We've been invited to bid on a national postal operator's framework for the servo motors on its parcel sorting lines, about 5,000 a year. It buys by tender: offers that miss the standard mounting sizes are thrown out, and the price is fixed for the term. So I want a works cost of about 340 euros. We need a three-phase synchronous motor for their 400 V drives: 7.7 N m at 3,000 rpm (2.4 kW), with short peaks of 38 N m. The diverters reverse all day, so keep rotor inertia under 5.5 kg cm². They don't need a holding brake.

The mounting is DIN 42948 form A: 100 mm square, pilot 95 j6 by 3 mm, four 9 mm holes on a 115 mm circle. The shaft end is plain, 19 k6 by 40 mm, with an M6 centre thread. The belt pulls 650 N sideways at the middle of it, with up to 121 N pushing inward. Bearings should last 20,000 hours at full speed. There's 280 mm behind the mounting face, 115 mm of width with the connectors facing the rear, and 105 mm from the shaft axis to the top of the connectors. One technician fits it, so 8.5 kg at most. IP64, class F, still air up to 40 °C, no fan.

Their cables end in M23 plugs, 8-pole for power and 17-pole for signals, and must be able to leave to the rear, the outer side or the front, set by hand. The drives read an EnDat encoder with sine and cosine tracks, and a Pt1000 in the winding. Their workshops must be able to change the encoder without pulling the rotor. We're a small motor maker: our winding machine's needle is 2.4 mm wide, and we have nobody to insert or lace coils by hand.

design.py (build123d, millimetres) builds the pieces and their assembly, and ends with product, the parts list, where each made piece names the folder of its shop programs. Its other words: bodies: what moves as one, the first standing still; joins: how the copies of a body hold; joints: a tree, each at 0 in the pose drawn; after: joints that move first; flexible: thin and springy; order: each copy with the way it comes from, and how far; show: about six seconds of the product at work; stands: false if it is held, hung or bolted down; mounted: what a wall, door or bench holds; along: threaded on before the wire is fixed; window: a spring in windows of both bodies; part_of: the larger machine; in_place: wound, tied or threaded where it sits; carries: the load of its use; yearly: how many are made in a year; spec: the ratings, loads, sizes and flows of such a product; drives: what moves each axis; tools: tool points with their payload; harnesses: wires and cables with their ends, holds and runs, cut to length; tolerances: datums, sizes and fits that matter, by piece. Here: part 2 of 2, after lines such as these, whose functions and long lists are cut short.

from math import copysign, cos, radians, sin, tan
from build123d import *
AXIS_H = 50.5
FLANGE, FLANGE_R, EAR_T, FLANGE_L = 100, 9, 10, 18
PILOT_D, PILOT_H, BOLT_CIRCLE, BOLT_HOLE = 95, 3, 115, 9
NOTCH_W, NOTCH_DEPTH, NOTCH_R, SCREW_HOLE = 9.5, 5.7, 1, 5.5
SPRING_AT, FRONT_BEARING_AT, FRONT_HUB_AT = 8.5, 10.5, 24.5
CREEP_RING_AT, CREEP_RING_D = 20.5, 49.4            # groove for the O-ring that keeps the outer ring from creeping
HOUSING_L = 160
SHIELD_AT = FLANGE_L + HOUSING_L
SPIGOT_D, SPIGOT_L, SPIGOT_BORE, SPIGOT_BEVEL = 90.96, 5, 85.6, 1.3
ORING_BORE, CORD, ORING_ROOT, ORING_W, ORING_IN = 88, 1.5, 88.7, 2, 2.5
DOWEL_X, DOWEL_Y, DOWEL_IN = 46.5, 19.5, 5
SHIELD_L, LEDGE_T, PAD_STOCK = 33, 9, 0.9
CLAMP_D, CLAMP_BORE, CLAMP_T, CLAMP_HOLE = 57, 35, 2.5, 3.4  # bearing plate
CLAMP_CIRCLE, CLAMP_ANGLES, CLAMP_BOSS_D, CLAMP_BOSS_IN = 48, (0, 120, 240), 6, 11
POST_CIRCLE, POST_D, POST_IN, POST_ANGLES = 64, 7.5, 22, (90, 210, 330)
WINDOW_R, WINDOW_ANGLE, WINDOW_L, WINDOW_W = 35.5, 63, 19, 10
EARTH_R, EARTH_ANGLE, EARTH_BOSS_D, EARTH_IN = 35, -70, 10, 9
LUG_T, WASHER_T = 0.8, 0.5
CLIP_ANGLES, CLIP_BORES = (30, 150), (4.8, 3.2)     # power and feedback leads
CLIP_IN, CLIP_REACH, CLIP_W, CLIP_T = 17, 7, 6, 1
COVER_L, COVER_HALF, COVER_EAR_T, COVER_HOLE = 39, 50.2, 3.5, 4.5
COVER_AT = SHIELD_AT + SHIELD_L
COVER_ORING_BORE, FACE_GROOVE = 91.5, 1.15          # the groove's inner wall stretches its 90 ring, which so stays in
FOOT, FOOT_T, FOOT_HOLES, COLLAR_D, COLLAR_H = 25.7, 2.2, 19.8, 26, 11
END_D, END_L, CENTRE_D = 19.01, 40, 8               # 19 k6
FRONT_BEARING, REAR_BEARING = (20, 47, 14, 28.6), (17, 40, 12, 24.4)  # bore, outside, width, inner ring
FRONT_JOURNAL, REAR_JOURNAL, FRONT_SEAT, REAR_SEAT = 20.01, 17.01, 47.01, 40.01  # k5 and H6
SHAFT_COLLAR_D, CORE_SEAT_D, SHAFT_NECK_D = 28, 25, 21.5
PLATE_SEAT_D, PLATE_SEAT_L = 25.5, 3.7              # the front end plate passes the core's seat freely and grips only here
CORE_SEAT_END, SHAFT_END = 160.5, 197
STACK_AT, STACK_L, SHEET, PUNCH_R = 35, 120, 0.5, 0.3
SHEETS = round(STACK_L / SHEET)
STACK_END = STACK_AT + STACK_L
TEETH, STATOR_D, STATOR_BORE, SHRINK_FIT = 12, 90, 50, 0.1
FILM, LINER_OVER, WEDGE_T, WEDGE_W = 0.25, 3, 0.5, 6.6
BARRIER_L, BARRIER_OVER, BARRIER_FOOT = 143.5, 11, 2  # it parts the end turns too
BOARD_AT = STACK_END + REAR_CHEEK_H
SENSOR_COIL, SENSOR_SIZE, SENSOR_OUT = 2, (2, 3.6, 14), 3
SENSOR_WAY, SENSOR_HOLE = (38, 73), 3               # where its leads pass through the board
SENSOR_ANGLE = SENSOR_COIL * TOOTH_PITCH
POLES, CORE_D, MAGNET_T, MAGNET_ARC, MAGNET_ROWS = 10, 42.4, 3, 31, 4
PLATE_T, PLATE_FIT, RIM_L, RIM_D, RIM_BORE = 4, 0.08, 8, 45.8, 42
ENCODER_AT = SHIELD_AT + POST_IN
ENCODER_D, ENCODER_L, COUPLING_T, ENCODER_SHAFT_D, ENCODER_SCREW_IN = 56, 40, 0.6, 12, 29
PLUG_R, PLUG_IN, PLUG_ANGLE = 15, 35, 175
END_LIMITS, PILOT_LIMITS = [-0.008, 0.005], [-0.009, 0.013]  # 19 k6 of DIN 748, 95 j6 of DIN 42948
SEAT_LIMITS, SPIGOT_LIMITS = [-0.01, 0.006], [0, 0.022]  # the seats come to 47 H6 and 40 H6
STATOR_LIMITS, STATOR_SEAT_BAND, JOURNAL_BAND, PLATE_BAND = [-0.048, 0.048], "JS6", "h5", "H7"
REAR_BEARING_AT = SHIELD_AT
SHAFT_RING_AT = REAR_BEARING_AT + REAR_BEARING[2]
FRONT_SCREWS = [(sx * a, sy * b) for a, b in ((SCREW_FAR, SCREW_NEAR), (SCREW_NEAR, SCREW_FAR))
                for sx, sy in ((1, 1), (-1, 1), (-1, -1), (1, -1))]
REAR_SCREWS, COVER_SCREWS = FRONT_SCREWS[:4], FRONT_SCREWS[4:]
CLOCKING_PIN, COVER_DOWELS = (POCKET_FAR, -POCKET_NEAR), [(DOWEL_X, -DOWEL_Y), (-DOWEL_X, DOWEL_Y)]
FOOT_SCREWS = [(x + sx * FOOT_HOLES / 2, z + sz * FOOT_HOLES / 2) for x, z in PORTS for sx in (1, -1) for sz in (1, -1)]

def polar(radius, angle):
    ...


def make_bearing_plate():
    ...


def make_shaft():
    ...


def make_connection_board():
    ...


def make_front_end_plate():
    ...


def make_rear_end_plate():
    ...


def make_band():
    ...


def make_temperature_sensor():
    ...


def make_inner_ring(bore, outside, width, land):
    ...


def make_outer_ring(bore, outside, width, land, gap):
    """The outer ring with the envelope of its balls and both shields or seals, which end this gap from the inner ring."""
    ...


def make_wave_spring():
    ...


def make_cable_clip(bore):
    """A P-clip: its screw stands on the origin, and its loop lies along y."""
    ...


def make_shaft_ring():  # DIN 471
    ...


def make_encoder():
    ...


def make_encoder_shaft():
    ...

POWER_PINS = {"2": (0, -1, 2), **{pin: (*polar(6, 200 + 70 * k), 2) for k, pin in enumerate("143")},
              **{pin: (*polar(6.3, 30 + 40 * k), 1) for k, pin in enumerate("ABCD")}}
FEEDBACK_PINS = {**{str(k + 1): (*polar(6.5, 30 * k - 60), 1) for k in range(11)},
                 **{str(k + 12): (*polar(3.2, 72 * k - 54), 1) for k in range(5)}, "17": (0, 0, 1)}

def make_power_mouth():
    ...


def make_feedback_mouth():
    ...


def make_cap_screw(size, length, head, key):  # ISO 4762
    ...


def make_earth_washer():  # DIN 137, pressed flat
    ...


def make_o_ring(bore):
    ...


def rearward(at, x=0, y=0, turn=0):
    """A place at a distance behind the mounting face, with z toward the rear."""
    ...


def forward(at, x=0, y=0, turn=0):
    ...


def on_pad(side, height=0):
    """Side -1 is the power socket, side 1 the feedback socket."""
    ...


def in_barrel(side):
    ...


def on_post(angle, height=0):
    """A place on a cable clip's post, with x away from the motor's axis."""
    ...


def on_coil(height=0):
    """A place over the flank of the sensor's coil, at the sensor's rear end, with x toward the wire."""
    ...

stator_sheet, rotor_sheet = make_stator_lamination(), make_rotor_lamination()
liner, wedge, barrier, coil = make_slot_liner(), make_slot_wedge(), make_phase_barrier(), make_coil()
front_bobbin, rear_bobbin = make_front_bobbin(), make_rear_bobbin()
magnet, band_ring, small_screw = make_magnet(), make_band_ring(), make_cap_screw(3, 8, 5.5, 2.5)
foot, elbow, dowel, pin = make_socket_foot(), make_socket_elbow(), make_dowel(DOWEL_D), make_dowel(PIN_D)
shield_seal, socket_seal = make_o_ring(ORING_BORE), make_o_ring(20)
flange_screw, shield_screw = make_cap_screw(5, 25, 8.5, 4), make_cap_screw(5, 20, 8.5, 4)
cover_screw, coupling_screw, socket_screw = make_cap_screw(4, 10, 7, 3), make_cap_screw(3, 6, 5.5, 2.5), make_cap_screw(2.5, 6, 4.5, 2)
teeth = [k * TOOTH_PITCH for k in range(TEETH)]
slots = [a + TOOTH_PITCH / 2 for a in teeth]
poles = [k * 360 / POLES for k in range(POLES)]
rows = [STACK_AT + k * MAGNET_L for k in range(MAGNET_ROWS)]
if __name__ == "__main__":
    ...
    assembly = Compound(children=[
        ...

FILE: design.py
        *[rearward(STACK_AT - LINER_OVER, turn=a) * wedge for a in slots],  # Slot wedge
        *[rearward(STACK_AT - BARRIER_OVER, turn=a) * barrier for a in slots[1::2]],  # Phase barrier
        *[forward(STACK_AT, turn=a) * front_bobbin for a in teeth],  # Front bobbin
        *[rearward(STACK_END, turn=a) * rear_bobbin for a in teeth],  # Rear bobbin
        *[rearward(STACK_AT, turn=a) * coil for a in teeth],  # Coil
        rearward(BOARD_AT) * make_connection_board(),  # Connection board-1
        on_coil() * make_temperature_sensor(),  # Temperature sensor-1
        rearward(0) * make_shaft(),  # Shaft-1
        *[rearward(STACK_AT + k * SHEET) * rotor_sheet for k in range(SHEETS)],  # Rotor lamination
        *[rearward(at, turn=a) * magnet for at in rows for a in poles[0::2]],  # North magnet
        *[rearward(at, turn=a) * magnet for at in rows for a in poles[1::2]],  # South magnet
        forward(STACK_AT) * make_front_end_plate(),  # Front end plate-1
        rearward(STACK_END) * make_rear_end_plate(),  # Rear end plate-1
        rearward(STACK_AT) * make_band(),  # Band-1
        forward(STACK_AT - RIM_L) * band_ring,  # Band ring-1
        rearward(STACK_END + RIM_L) * band_ring,  # Band ring-2
        rearward(FRONT_BEARING_AT) * make_inner_ring(*FRONT_BEARING),  # Front bearing inner-1
        rearward(FRONT_BEARING_AT) * make_outer_ring(*FRONT_BEARING, gap=0),  # Front bearing outer-1
        rearward(REAR_BEARING_AT) * make_inner_ring(*REAR_BEARING),  # Rear bearing inner-1
        rearward(REAR_BEARING_AT) * make_outer_ring(*REAR_BEARING, gap=0.3),  # Rear bearing outer-1
        rearward(SPRING_AT) * make_wave_spring(),  # Wave spring-1
        rearward(CREEP_RING_AT) * make_o_ring(FRONT_BEARING[1]),  # Bearing O-ring-1
        rearward(REAR_BEARING_AT - CLAMP_T) * make_bearing_plate(),  # Bearing plate-1
        rearward(SHAFT_RING_AT) * make_shaft_ring(),  # Shaft circlip-1
        rearward(ENCODER_AT) * make_encoder(),  # Encoder-1
        rearward(ENCODER_AT) * make_encoder_shaft(),  # Encoder shaft-1
        on_pad(-1) * foot,  # Power socket foot-1
        on_pad(-1) * elbow,  # Power socket elbow-1
        in_barrel(-1) * make_power_mouth(),  # Power socket mouth-1
        on_pad(1) * Rot(0, 0, 180) * foot,  # Feedback socket foot-1
        on_pad(1) * elbow,  # Feedback socket elbow-1
        in_barrel(1) * make_feedback_mouth(),  # Feedback socket mouth-1
        *[rearward(at) * shield_seal for at in (FLANGE_L + ORING_IN, SHIELD_AT - ORING_IN)],  # Shield O-ring
        rearward(COVER_AT + FACE_GROOVE / 2) * make_o_ring(COVER_ORING_BORE),  # Cover O-ring-1
        *[on_pad(side, FACE_GROOVE / 2) * socket_seal for side in (-1, 1)],  # Socket O-ring
        forward(FLANGE_L + DOWEL_IN, *CLOCKING_PIN) * pin,  # Clocking pin-1
        rearward(SHIELD_AT - DOWEL_IN, *CLOCKING_PIN) * pin,  # Clocking pin-2
        *[rearward(COVER_AT - DOWEL_IN, x, y) * dowel for x, y in COVER_DOWELS],  # Dowel
        *[forward(NOTCH_DEPTH, x, y) * flange_screw for x, y in FRONT_SCREWS],  # Flange screw
        *[rearward(SHIELD_AT + LEDGE_T, x, y) * shield_screw for x, y in REAR_SCREWS],  # Shield screw
        *[rearward(COVER_AT + COVER_EAR_T, x, y) * cover_screw for x, y in COVER_SCREWS],  # Cover screw
        *[rearward(ENCODER_AT + COUPLING_T, *polar(POST_CIRCLE / 2, a)) * coupling_screw for a in POST_ANGLES],  # Coupling screw
        *[forward(REAR_BEARING_AT - CLAMP_T, *polar(CLAMP_CIRCLE / 2, a)) * small_screw for a in CLAMP_ANGLES],  # Plate screw
        on_post(CLIP_ANGLES[0]) * make_cable_clip(CLIP_BORES[0]),  # Power clip-1
        on_post(CLIP_ANGLES[1]) * make_cable_clip(CLIP_BORES[1]),  # Feedback clip-1
        *[on_post(a, 2 * CLIP_T) * small_screw for a in CLIP_ANGLES],  # Clip screw
        *[Location((-x, SHIELD_AT + z, 2 * AXIS_H + FOOT_T)) * socket_screw for x, z in FOOT_SCREWS],  # Socket screw
        rearward(ENCODER_AT + ENCODER_SCREW_IN) * make_cap_screw(5, 50, 8.5, 4),  # Encoder screw-1
        rearward(SHIELD_AT + EARTH_IN + LUG_T, *polar(EARTH_R, EARTH_ANGLE)) * make_earth_washer(),  # Earth washer-1
        rearward(SHIELD_AT + EARTH_IN + LUG_T + WASHER_T, *polar(EARTH_R, EARTH_ANGLE)) * make_cap_screw(4, 8, 7, 3),  # Earth screw-1
    ])


def point(at, x=0, y=0):
    return list(rearward(at, x, y).position)


def way(angle):
    """The direction square to the motor's axis at an angle round it."""
    x, y = polar(1, angle)
    return [-x, 0, y]


def in_shield(radius, angle, depth):
    """A point by its place round the axis and its depth behind the rear shield's joint face."""
    return point(SHIELD_AT + depth, *polar(radius, angle))


def insert(name, side, pins):
    """A harness's end: its contacts in the back of a socket's insert, which turns with the elbow."""
    return {"on": f"{name} socket elbow-1", "drawn": f"{name} socket mouth-1", "by": f"M23 {len(pins)}",
            "at": list(in_barrel(side).position), "out": FRONT,
            "pins": {pin: list((in_barrel(side) * Pos(x, y)).position) for pin, (x, y, _) in pins.items()}}


def clipped(name, angle, bore):
    return {"by": f"{name} clip-1", "at": in_shield(POST_CIRCLE / 2 + CLIP_REACH, angle, CLIP_IN + CLIP_T + bore / 2),
            "along": way(angle + 90), "after": "Clip screw-1"}


def copies(name, count):
    return [f"{name}-{k + 1}" for k in range(count)]


def put(names, side, travel):
    return {"put": [names] if isinstance(names, str) else names, "from": side, "travel": travel}


def made(folder, material, finish, **more):
    return {"folder": folder, "material": material, "finish": finish, **more}


def fit(diameter, z, limits):
    """A round face on a piece's axis that is held to these limits, or to this ISO band."""
    return {"at": [0, diameter / 2, z], "size": limits}


def socket(name, unit):
    shell = {"bought": unit, "material": "zinc", "finish": "#1b1a1a paint"}
    return {f"{name} socket foot": {**shell, "grams": 20}, f"{name} socket elbow": {**shell, "grams": 55},
            f"{name} socket mouth": {**shell, "finish": "nickel", "grams": 20}}


def swivel(name, side, limits, neighbour):
    return {"name": f"{name.lower()} swivel", "type": "hinge", "on": "frame", "moves": f"{name.lower()} elbow", "axis": ABOVE,
            "at": list(on_pad(side, COLLAR_H - 2).position), "range": limits, "after": {f"{neighbour} swivel": side * 90},
            "holds_by": [f"{name} socket foot-1", f"{name} socket elbow-1"]}


FRONT, REAR, ABOVE, BELOW = [0, -1, 0], [0, 1, 0], [0, 0, 1], [0, 0, -1]
BLACK = "#1e1b19 paint"
ENCODER = "optical absolute encoder 56 mm, EnDat with 512 lines, 5 V 0.5 W, taper shaft 9.25, with bearings and spring coupling"
MAGNET = "NdFeB arc magnet N40UH 48.4 x 42.4 x 30, 31 degrees, epoxy coated"
SEALED_BEARING = "ball bearing 6204-2RS C3, 20 x 47 x 14, with low-torque FKM contact seals for 12000 rpm and polyurea grease"
SHIELDED_BEARING = "ball bearing 6203-2Z C3, 17 x 40 x 12, with polyurea grease"
STATOR_SHEETS, ROTOR_SHEETS = copies("Stator lamination", SHEETS), copies("Rotor lamination", SHEETS)
END_PLATES = ["Front end plate-1", "Rear end plate-1"]
NORTHS, SOUTHS = (copies(f"{pole} magnet", POLES * MAGNET_ROWS // 2) for pole in ("North", "South"))
LINERS, BARRIERS, COILS = copies("Slot liner", TEETH), copies("Phase barrier", TEETH // 2), copies("Coil", TEETH)
FRONT_BOBBINS, REAR_BOBBINS = copies("Front bobbin", TEETH), copies("Rear bobbin", TEETH)
SWIVEL_IN, SWIVEL_OUT = 36, 216
SPIGOT_LANDS = (ORING_IN - CORD, ORING_IN + CORD)
ENCODER_LINES = [  # net, pin of the socket, colour, amps; in pairs
    ("+5V", 7, "red", 0.1), ("0V", 10, "blue", 0.1), ("SENSE+", 1, "orange", 0.001), ("SENSE-", 4, "white", 0.001),
    ("CLOCK+", 8, "violet", 0.02), ("CLOCK-", 9, "yellow", 0.02), ("DATA+", 14, "grey", 0.02), ("DATA-", 17, "pink", 0.02),
    ("A+", 15, "green", 0.01), ("A-", 16, "black", 0.01), ("B+", 12, "brown", 0.01), ("B-", 13, "white-brown", 0.01)]

product = {
    "name": "Synchronous servo motor, 100 frame, 7.7 N m at 3000 rpm",
    "yearly": 5000,
    "pieces": {
        "Housing": made("housing", "aluminium 6063-T6", BLACK),
        "Front flange": made("front_flange", "aluminium A380", "aluminium"),  # its face is bare and its sides are black
        "Rear shield": made("rear_shield", "aluminium A380", BLACK),
        "Bearing plate": made("bearing_plate", "structural steel S355", "zinc steel"),
        "Encoder cover": made("encoder_cover", "aluminium A380", BLACK),
        "Rating label": made("rating_label", "PET", "#e4e4e8 plastic"),
        "Stator lamination": made("stator_lamination", "electrical steel M400-50A", "steel"),
        # Liner, wedge and barrier are polyester film faced with aramid paper, for class F; named by their core
        "Slot liner": made("slot_liner", "PET", "#efe9d6 plastic"),
        "Slot wedge": made("slot_wedge", "PET", "#efe9d6 plastic"),
        "Phase barrier": made("phase_barrier", "PET", "#efe9d6 plastic"),
        "Front bobbin": made("front_bobbin", "PPS-GF40", "#cdb98f plastic"),
        "Rear bobbin": made("rear_bobbin", "PPS-GF40", "#cdb98f plastic"),
        "Coil": made("coil", "copper", "copper"),  # enamelled wire, needle-wound on its tooth and impregnated
        "Connection board": made("connection_board", "FR4", "green plastic"),
        "Shaft": made("shaft", "steel C45", "steel"),
        "Rotor lamination": made("rotor_lamination", "electrical steel M400-50A", "steel"),
        "Front end plate": made("front_end_plate", "aluminium 6061-T6", "aluminium"),
        "Rear end plate": made("rear_end_plate", "aluminium 6061-T6", "aluminium"),
        "Band ring": made("band_ring", "aluminium 6061-T6", "aluminium"),
        # The band is one roving, wound under tension there and back at 0.7 pitch, with two more layers to anchor it on each rim.
        "Band": {"bought": "glass-fibre roving 136 tex, with class H epoxy", "material": "fabric", "finish": "#d8c27a plastic", "grams": 10},
        "North magnet": {"bought": MAGNET + ", north outside", "material": "NdFeB", "finish": "nickel", "grams": 8.3},
        "South magnet": {"bought": MAGNET + ", south outside", "material": "NdFeB", "finish": "nickel", "grams": 8.3},
        "Temperature sensor": {"bought": "Pt1000 slot temperature sensor in epoxy, 180 C, insulated for 4 kV, with leads", "material": "epoxy", "finish": "white plastic", "grams": 1},
        # The front bearing's contact seals close the drive end for IP64.
        "Front bearing inner": {"bought": SEALED_BEARING, "material": "bearing steel 100Cr6", "finish": "steel", "grams": 30},
        "Front bearing outer": {"bought": SEALED_BEARING, "material": "bearing steel 100Cr6", "finish": "steel", "grams": 78},
        "Rear bearing inner": {"bought": SHIELDED_BEARING, "material": "bearing steel 100Cr6", "finish": "steel", "grams": 20},
        "Rear bearing outer": {"bought": SHIELDED_BEARING, "material": "bearing steel 100Cr6", "finish": "steel", "grams": 46},
        "Wave spring": {"bought": "wave spring washer for a 47 bearing, free height 3.8, 180 N at 2", "material": "spring steel",
                        "finish": "blackened steel", "grams": 1.5, "flexible": True},
        "Shaft circlip": {"bought": "circlip DIN 471 17 x 1", "material": "spring steel", "finish": "blackened steel", "grams": 1, "flexible": True},
        "Encoder": {"bought": ENCODER, "material": "aluminium", "finish": "aluminium", "grams": 220},
        "Encoder shaft": {"bought": ENCODER, "material": "steel", "finish": "steel", "grams": 30},
        **socket("Power", "M23 angled swivel socket, 8 poles, 630 V 30 A, with friction ring"),
        **socket("Feedback", "M23 angled swivel socket, 17 poles, 125 V 3.6 A, with friction ring"),
        **{f"{name} clip": {"bought": f"P-clip {bore} for M3, silicone-coated steel, 180 C", "material": "steel", "finish": "black rubber", "grams": 1}
           for name, bore in zip(("Power", "Feedback"), CLIP_BORES)},
        "Shield O-ring": {"bought": "ORING 88x1.5", "material": "rubber FKM"},
        "Cover O-ring": {"bought": "ORING 90x1.5", "material": "rubber FKM"},
        "Bearing O-ring": {"bought": "ORING 47x1.5", "material": "rubber FKM"},
        "Socket O-ring": {"bought": "ORING 20x1.5", "material": "rubber FKM"},
        "Clocking pin": {"bought": "ISO2338 4x8"},
        "Dowel": {"bought": "ISO2338 3x8"},
        "Flange screw": {"bought": "ISO4762 M5x25", "finish": "zinc steel"},
        "Shield screw": {"bought": "ISO4762 M5x20", "finish": "blackened steel"},
        "Cover screw": {"bought": "ISO4762 M4x10", "finish": "blackened steel"},
        "Coupling screw": {"bought": "ISO4762 M3x6"},
        "Plate screw": {"bought": "ISO4762 M3x8"},
        "Clip screw": {"bought": "ISO4762 M3x8"},
        "Socket screw": {"bought": "ISO4762 M2.5x6", "finish": "blackened steel"},
        "Encoder screw": {"bought": "ISO4762 M5x50"},
        "Earth screw": {"bought": "ISO4762 M4x8", "finish": "zinc steel"},
        "Earth washer": {"bought": "DIN137 M4", "finish": "zinc steel"},
    },
    "tolerances": {
        "Shaft": {"features": [fit(END_D, -END_L / 2, END_LIMITS), fit(FRONT_JOURNAL, FRONT_BEARING_AT, JOURNAL_BAND),
                               fit(REAR_JOURNAL, REAR_BEARING_AT + REAR_BEARING[2] / 2, JOURNAL_BAND)]},
        "Front flange": {"features": [fit(PILOT_D, -PILOT_H / 2, PILOT_LIMITS),
                                      *[fit(FRONT_SEAT, CREEP_RING_AT + side * ORING_W, SEAT_LIMITS) for side in (-1, 1)],
                                      *[fit(SPIGOT_D, FLANGE_L + land, SPIGOT_LIMITS) for land in SPIGOT_LANDS]]},
        "Rear shield": {"features": [fit(REAR_SEAT, REAR_BEARING[2] / 2, SEAT_LIMITS),
                                     *[fit(SPIGOT_D, -land, SPIGOT_LIMITS) for land in SPIGOT_LANDS]]},
        "Housing": {"features": [fit(STATOR_D - SHRINK_FIT, HOUSING_L / 2, STATOR_SEAT_BAND)]},
        "Stator lamination": {"features": [fit(STATOR_D, SHEET / 2, STATOR_LIMITS)]},
        "Front end plate": {"features": [fit(PLATE_SEAT_D - PLATE_FIT, PLATE_T / 2, PLATE_BAND)]},
        "Rear end plate": {"features": [fit(CORE_SEAT_D - PLATE_FIT, PLATE_T / 2, PLATE_BAND)]},
    },
    "bodies": {
        "frame": ["Housing-1"],
        "rotor": ["Shaft-1", *ROTOR_SHEETS, *NORTHS, *SOUTHS, *END_PLATES, "Band-1", *copies("Band ring", 2),
                  "Front bearing inner-1", "Rear bearing inner-1", "Shaft circlip-1", "Encoder shaft-1", "Encoder screw-1"],
        "power elbow": ["Power socket elbow-1", "Power socket mouth-1"],
        "feedback elbow": ["Feedback socket elbow-1", "Feedback socket mouth-1"],
    },
    "joins": [
        # Both stacks are baked to length from sheet with bonding varnish.
        *[[a, b, "glue"] for stack in (STATOR_SHEETS, ROTOR_SHEETS) for a, b in zip(stack[1:], stack)],
        # The housing is shrunk onto the stator at 180 C, on a coat of retaining compound for 200 C. The fit alone would let go
        # at 117 C; the bond of 340 cm2 then keeps the stack in place and in contact, with 0.03 MPa of shear at 38 N m.
        *[[sheet, "Housing-1", "press"] for sheet in STATOR_SHEETS],
        [STATOR_SHEETS[0], "Housing-1", "glue"],
        # Each coil is wound on its two bobbins and soldered into the board.
        # The impregnating resin bonds coils and insulation to all that they touch; one join a piece
        *[[liner, STATOR_SHEETS[0], "glue"] for liner in LINERS],
        *[[wedge, liner, "glue"] for wedge, liner in zip(copies("Slot wedge", TEETH), LINERS)],
        *[[barrier, liner, "glue"] for barrier, liner in zip(BARRIERS, LINERS[1::2])],
        *[[end, STATOR_SHEETS[0], "glue"] for end in FRONT_BOBBINS],
        *[[end, STATOR_SHEETS[-1], "glue"] for end in REAR_BOBBINS],
        *[[coil, end, "linked"] for coil, end in zip(COILS, FRONT_BOBBINS)],
        *[[coil, "Connection board-1", "solder"] for coil in COILS],
        *[["Connection board-1", end, "glue"] for end in REAR_BOBBINS],
        ["Temperature sensor-1", COILS[SENSOR_COIL], "glue"],  # bedded in class F epoxy before the stator is impregnated
        # The keyed core is set on the shaft with retaining compound, between two pressed plates.
        *[[sheet, "Shaft-1", "glue"] for sheet in ROTOR_SHEETS],
        # Epoxy bonds each magnet to the sixty sheets under it and to the band over it; one join a magnet
        *[[magnet, "Band-1", "glue"] for magnet in NORTHS + SOUTHS],
        *[[plate, other, how] for plate, ring in zip(END_PLATES, copies("Band ring", 2))
          for other, how in (("Shaft-1", "press"), ("Band-1", "glue"), (ring, "press"))],
        ["Front bearing inner-1", "Shaft-1", "press"],
        ["Rear bearing inner-1", "Shaft-1", "press"],
        ["Shaft circlip-1", "Shaft-1", "snap"],
        *[[pin, "Housing-1", "press"] for pin in copies("Clocking pin", 2)],
        *[[pin, "Rear shield-1", "press"] for pin in copies("Dowel", 2)],
        ["Rating label-1", "Housing-1", "glue"],
    ],
    "joints": [
        {"name": "shaft", "type": "hinge", "on": "frame", "moves": "rotor", "at": point(REAR_BEARING_AT + REAR_BEARING[2] / 2), "axis": REAR},
        # A socket alone turns through 300 degrees; here its barrel meets the neighbour at both ends, after 252.
        swivel("Power", -1, [-SWIVEL_IN, SWIVEL_OUT], "feedback"),
        swivel("Feedback", 1, [-SWIVEL_OUT, SWIVEL_IN], "power"),
    ],
    # With the magnets at 100 C, 4 coils x 36 turns a phase give 97 V at 1000 rpm, 7.8 N m at 4.7 A, 10 at 6.1 A and 42 at 36 A.
    "drives": [{"joint": "shaft", "by": ["Coil-1", "North magnet-1"], "rated": 7.7, "peak": 38, "speed": 18000, "brake": False}],
    "tools": [{"on": "Shaft-1", "at": point(-END_L / 2), "payload_kg": 66}],  # the radial load of 650 N as a mass
    # Supplies, all from the external drive, which also has the fuses, the current limit, the stop button's input and safe torque off:
    #   U, V, W: 3 x 400 V, 6.1 A (36 A for seconds); power socket 1, 4, 3, harness Power, board J1 to J3, twelve coils in star
    #   PE: power socket 2, harness Power, ring lug on the rear shield
    #   Pt1000: 1 mA from the drive's temperature input; power socket A, B, harness Power. C and D are free, as there is no brake.
    #   Encoder: 5 V, 0.1 A, with sense lines, EnDat clock and data, sine and cosine; feedback socket, harness Feedback
    "harnesses": [
        # The phase leads are soldered into the board and trimmed before it is fitted. Their loop in the rear shield lets the
        # socket be wired in the hand, and is clipped afterwards. From clip to insert the wires lie loose, to twist with the swivel.
        {"name": "Power", "after": "Flange screw-1",
         "ends": {**{phase: {"board": "Connection board-1", "ref": f"J{k + 1}", "out": REAR, "after": "Connection board-1"} for k, phase in enumerate("UVW")},
                  "sensor": {"on": "Temperature sensor-1", "by": "lead", "out": REAR, "row": way(SENSOR_ANGLE), "pitch": 1,
                             "at": list(on_coil(SENSOR_SIZE[0] / 2).position), "after": "Temperature sensor-1"},
                  "earth": {"on": "Earth screw-1", "by": "ring M4", "at": in_shield(EARTH_R, EARTH_ANGLE, EARTH_IN),
                            "out": way(EARTH_ANGLE + 90), "row": REAR, "after": "@earth screw"},
                  "socket": {**insert("Power", -1, POWER_PINS), "fitted_in_place": True}},
         "holds": {"window": {"at": in_shield(WINDOW_R - 1.5, WINDOW_ANGLE + 5, 3), "along": REAR}, "clip": clipped("Power", CLIP_ANGLES[0], CLIP_BORES[0])},
         "runs": [{"via": ["U", 35, in_shield(35, 28, -3), in_shield(35, 52, -3), "window"], "dressed": True},
                  ["V", 12, "window"],
                  {"via": ["W", 46, in_shield(35, 122, -3), in_shield(35, 100, -3), in_shield(35, 84, -3), "window"], "dressed": True},
                  {"via": ["sensor", 25, point(BOARD_AT + 1, *polar(*SENSOR_WAY)), "window"], "dressed": True},
                  ["window", 66, in_shield(38, 45, 10), in_shield(40, 22, 8), in_shield(39, 4, 14), in_shield(39, 14, 21), "clip"],
                  {"via": ["earth", 61, in_shield(40, -30, 14), in_shield(40, -10, 24), in_shield(39, 10, 25), "clip"], "dressed": True},
                  ["clip", 86, in_shield(38, 50, 16), *[list(on_pad(-1, height).position) for height in (-6, 16)], "socket"]],
         "wires": [["U", "socket.1", "U.1", "1 mm2 black PTFE 600 V", 6.1], ["V", "socket.4", "V.1", "1 mm2 brown PTFE 600 V", 6.1],
                   ["W", "socket.3", "W.1", "1 mm2 grey PTFE 600 V", 6.1], ["PE", "socket.2", "earth.1", "1 mm2 green-yellow PTFE 600 V"],
                   ["T+", "socket.A", "sensor.1", "AWG26 red PTFE 600 V", 0.001], ["T-", "socket.B", "sensor.2", "AWG26 white PTFE 600 V", 0.001]]},
        # The feedback socket is wired on the bench; the plug goes in through the port.
        {"name": "Feedback", "after": "Feedback socket foot-1",
         "ends": {"encoder": {"on": "Encoder-1", "by": "DF11 2x6", "at": point(ENCODER_AT + PLUG_IN, *polar(PLUG_R, PLUG_ANGLE)),
                              "out": way(PLUG_ANGLE), "row": way(PLUG_ANGLE + 90), "after": "Coupling screw-1"},
                  "socket": insert("Feedback", 1, FEEDBACK_PINS)},
         "holds": {"clip": clipped("Feedback", CLIP_ANGLES[1], CLIP_BORES[1])},
         "runs": [{"via": ["encoder", 62, in_shield(36, PLUG_ANGLE, 46), in_shield(38, PLUG_ANGLE - 2, 30), "clip", 86, in_shield(38, 130, 16),
                           *[list(on_pad(1, height).position) for height in (-6, 16)], "socket"], "cover": "twisted"}],
         "wires": [[net, f"encoder.{k + 1}", f"socket.{pin}", f"AWG28 {colour} PTFE", amps] for k, (net, pin, colour, amps) in enumerate(ENCODER_LINES)]},
    ],
    "order": [
        {"group": "board with leads", "steps": [{"put": ["Connection board-1"]}]},
        {"group": "stator", "steps": [
            {"put": STATOR_SHEETS[:1]},
            *[put(sheet, REAR, 5) for sheet in STATOR_SHEETS[1:]],
            put(LINERS, REAR, 130),
            put(FRONT_BOBBINS, FRONT, 10),
            put(REAR_BOBBINS, REAR, 10),
            {"put": COILS, "in_place": "wound"},
            put(copies("Slot wedge", TEETH), REAR, 145),
            put(BARRIERS, REAR, 155),
            put("Temperature sensor-1", REAR, 30),
            put("@board with leads", REAR, 10)]},
        {"group": "rotor", "steps": [
            {"put": ["Shaft-1"]},
            put("Front end plate-1", REAR, 175),
            *[put(sheet, REAR, SHAFT_END - STACK_AT + 5 - k * SHEET) for k, sheet in enumerate(ROTOR_SHEETS)],
            *[put(NORTHS[k:k + POLES // 2] + SOUTHS[k:k + POLES // 2], REAR, 165) for k in range(0, len(NORTHS), POLES // 2)],
            put("Rear end plate-1", REAR, 45),
            {"put": ["Band-1"], "in_place": "wound"},
            put("Band ring-1", FRONT, 80),
            put("Band ring-2", REAR, 45),
            put(["Front bearing inner-1", "Front bearing outer-1"], FRONT, 70)]},
        {"group": "rear shield", "steps": [
            {"put": ["Rear shield-1"]},
            put(["Rear bearing inner-1", "Rear bearing outer-1"], FRONT, 25),
            put("Bearing plate-1", FRONT, 12),
            put(copies("Plate screw", len(CLAMP_ANGLES)), FRONT, 20),
            put("Shield O-ring-2", FRONT, 10)]},
        {"group": "flange", "steps": [
            {"put": ["Front flange-1"]},
            put("Wave spring-1", REAR, 22),
            put("Bearing O-ring-1", REAR, 10),
            put("Shield O-ring-1", REAR, 10)]},
        {"group": "earth screw", "steps": [
            {"put": ["Earth screw-1"]},
            put("Earth washer-1", FRONT, 10)]},
        {"group": "cover", "steps": [
            {"put": ["Encoder cover-1"]},
            put("Cover O-ring-1", FRONT, 5)]},
        {"put": ["Housing-1"]},
        # A mandrel with a blade in one slot's mouth clocks the stator; 3 degrees will do, as the encoder is aligned to it later.
        put("@stator", REAR, 160),
        put("Clocking pin-1", FRONT, 10),
        put("Clocking pin-2", REAR, 10),
        put("@rear shield", REAR, 15),
        put(copies("Shield screw", len(REAR_SCREWS)), REAR, 50),
        # A fixture guides the rotor against the magnets' pull; a sleeve backs the rear bearing's inner ring.
        put("@rotor", FRONT, 190),
        put("Shaft circlip-1", REAR, 25),
        put("@flange", FRONT, 70),
        put(copies("Flange screw", len(FRONT_SCREWS)), FRONT, 40),
        put(copies("Socket O-ring", 2), ABOVE, 10),
        *[put([f"{name} socket {part}-1" for part in ("foot", "elbow", "mouth")], ABOVE, 45) for name in ("Power", "Feedback")],
        *[{"put": copies("Socket screw", len(FOOT_SCREWS))[k::2], "path": [[0, 0, 6.5], [0, slide, 0]]} for k, slide in ((0, 40), (1, -20))],
        put("@earth screw", REAR, 40),
        put(["Power clip-1", "Feedback clip-1"], REAR, 25),
        put(copies("Clip screw", len(CLIP_ANGLES)), REAR, 30),
        put(["Encoder-1", "Encoder shaft-1"], REAR, 35),
        put("Encoder screw-1", REAR, 70),
        put(copies("Coupling screw", len(POST_ANGLES)), REAR, 50),
        put(copies("Dowel", 2), REAR, 40),
        put("@cover", REAR, 35),
        put(copies("Cover screw", len(COVER_SCREWS)), REAR, 55),
        put("Rating label-1", [1, 0, 0], 10),
    ],
    "show": [
        {"move": {"shaft": 180}, "seconds": 0.8},
        {"move": {"shaft": 0}, "seconds": 0.8},
        {"move": {"power swivel": 120, "feedback swivel": -120}, "seconds": 1.2},
        {"move": {"power swivel": 0, "feedback swivel": 0}, "seconds": 1.2},
        {"move": {"shaft": 1440}, "seconds": 2.5, "steady": True},
    ],
    "carries": [{"on": ["Shaft-1"], "newtons": 650}],
    "stands": False,
    "mounted": ["Front flange-1"],
    "part_of": "machine axis",
    "spec": {"grams": 7500, "size": [101, 290, 142], "volts": 400, "watts": 2400, "ip": 64,
             "mates": [["Front flange-1", "PCD 115"], ["Shaft-1", "M6"]],
             "loads": [{"joint": "shaft", "newton_metres": 38}, {"on": "Shaft-1", "newtons": 650, "way": BELOW, "at": point(-END_L / 2)},
                       {"on": "Shaft-1", "newtons": 121, "way": REAR, "at": point(-END_L)}]},
}
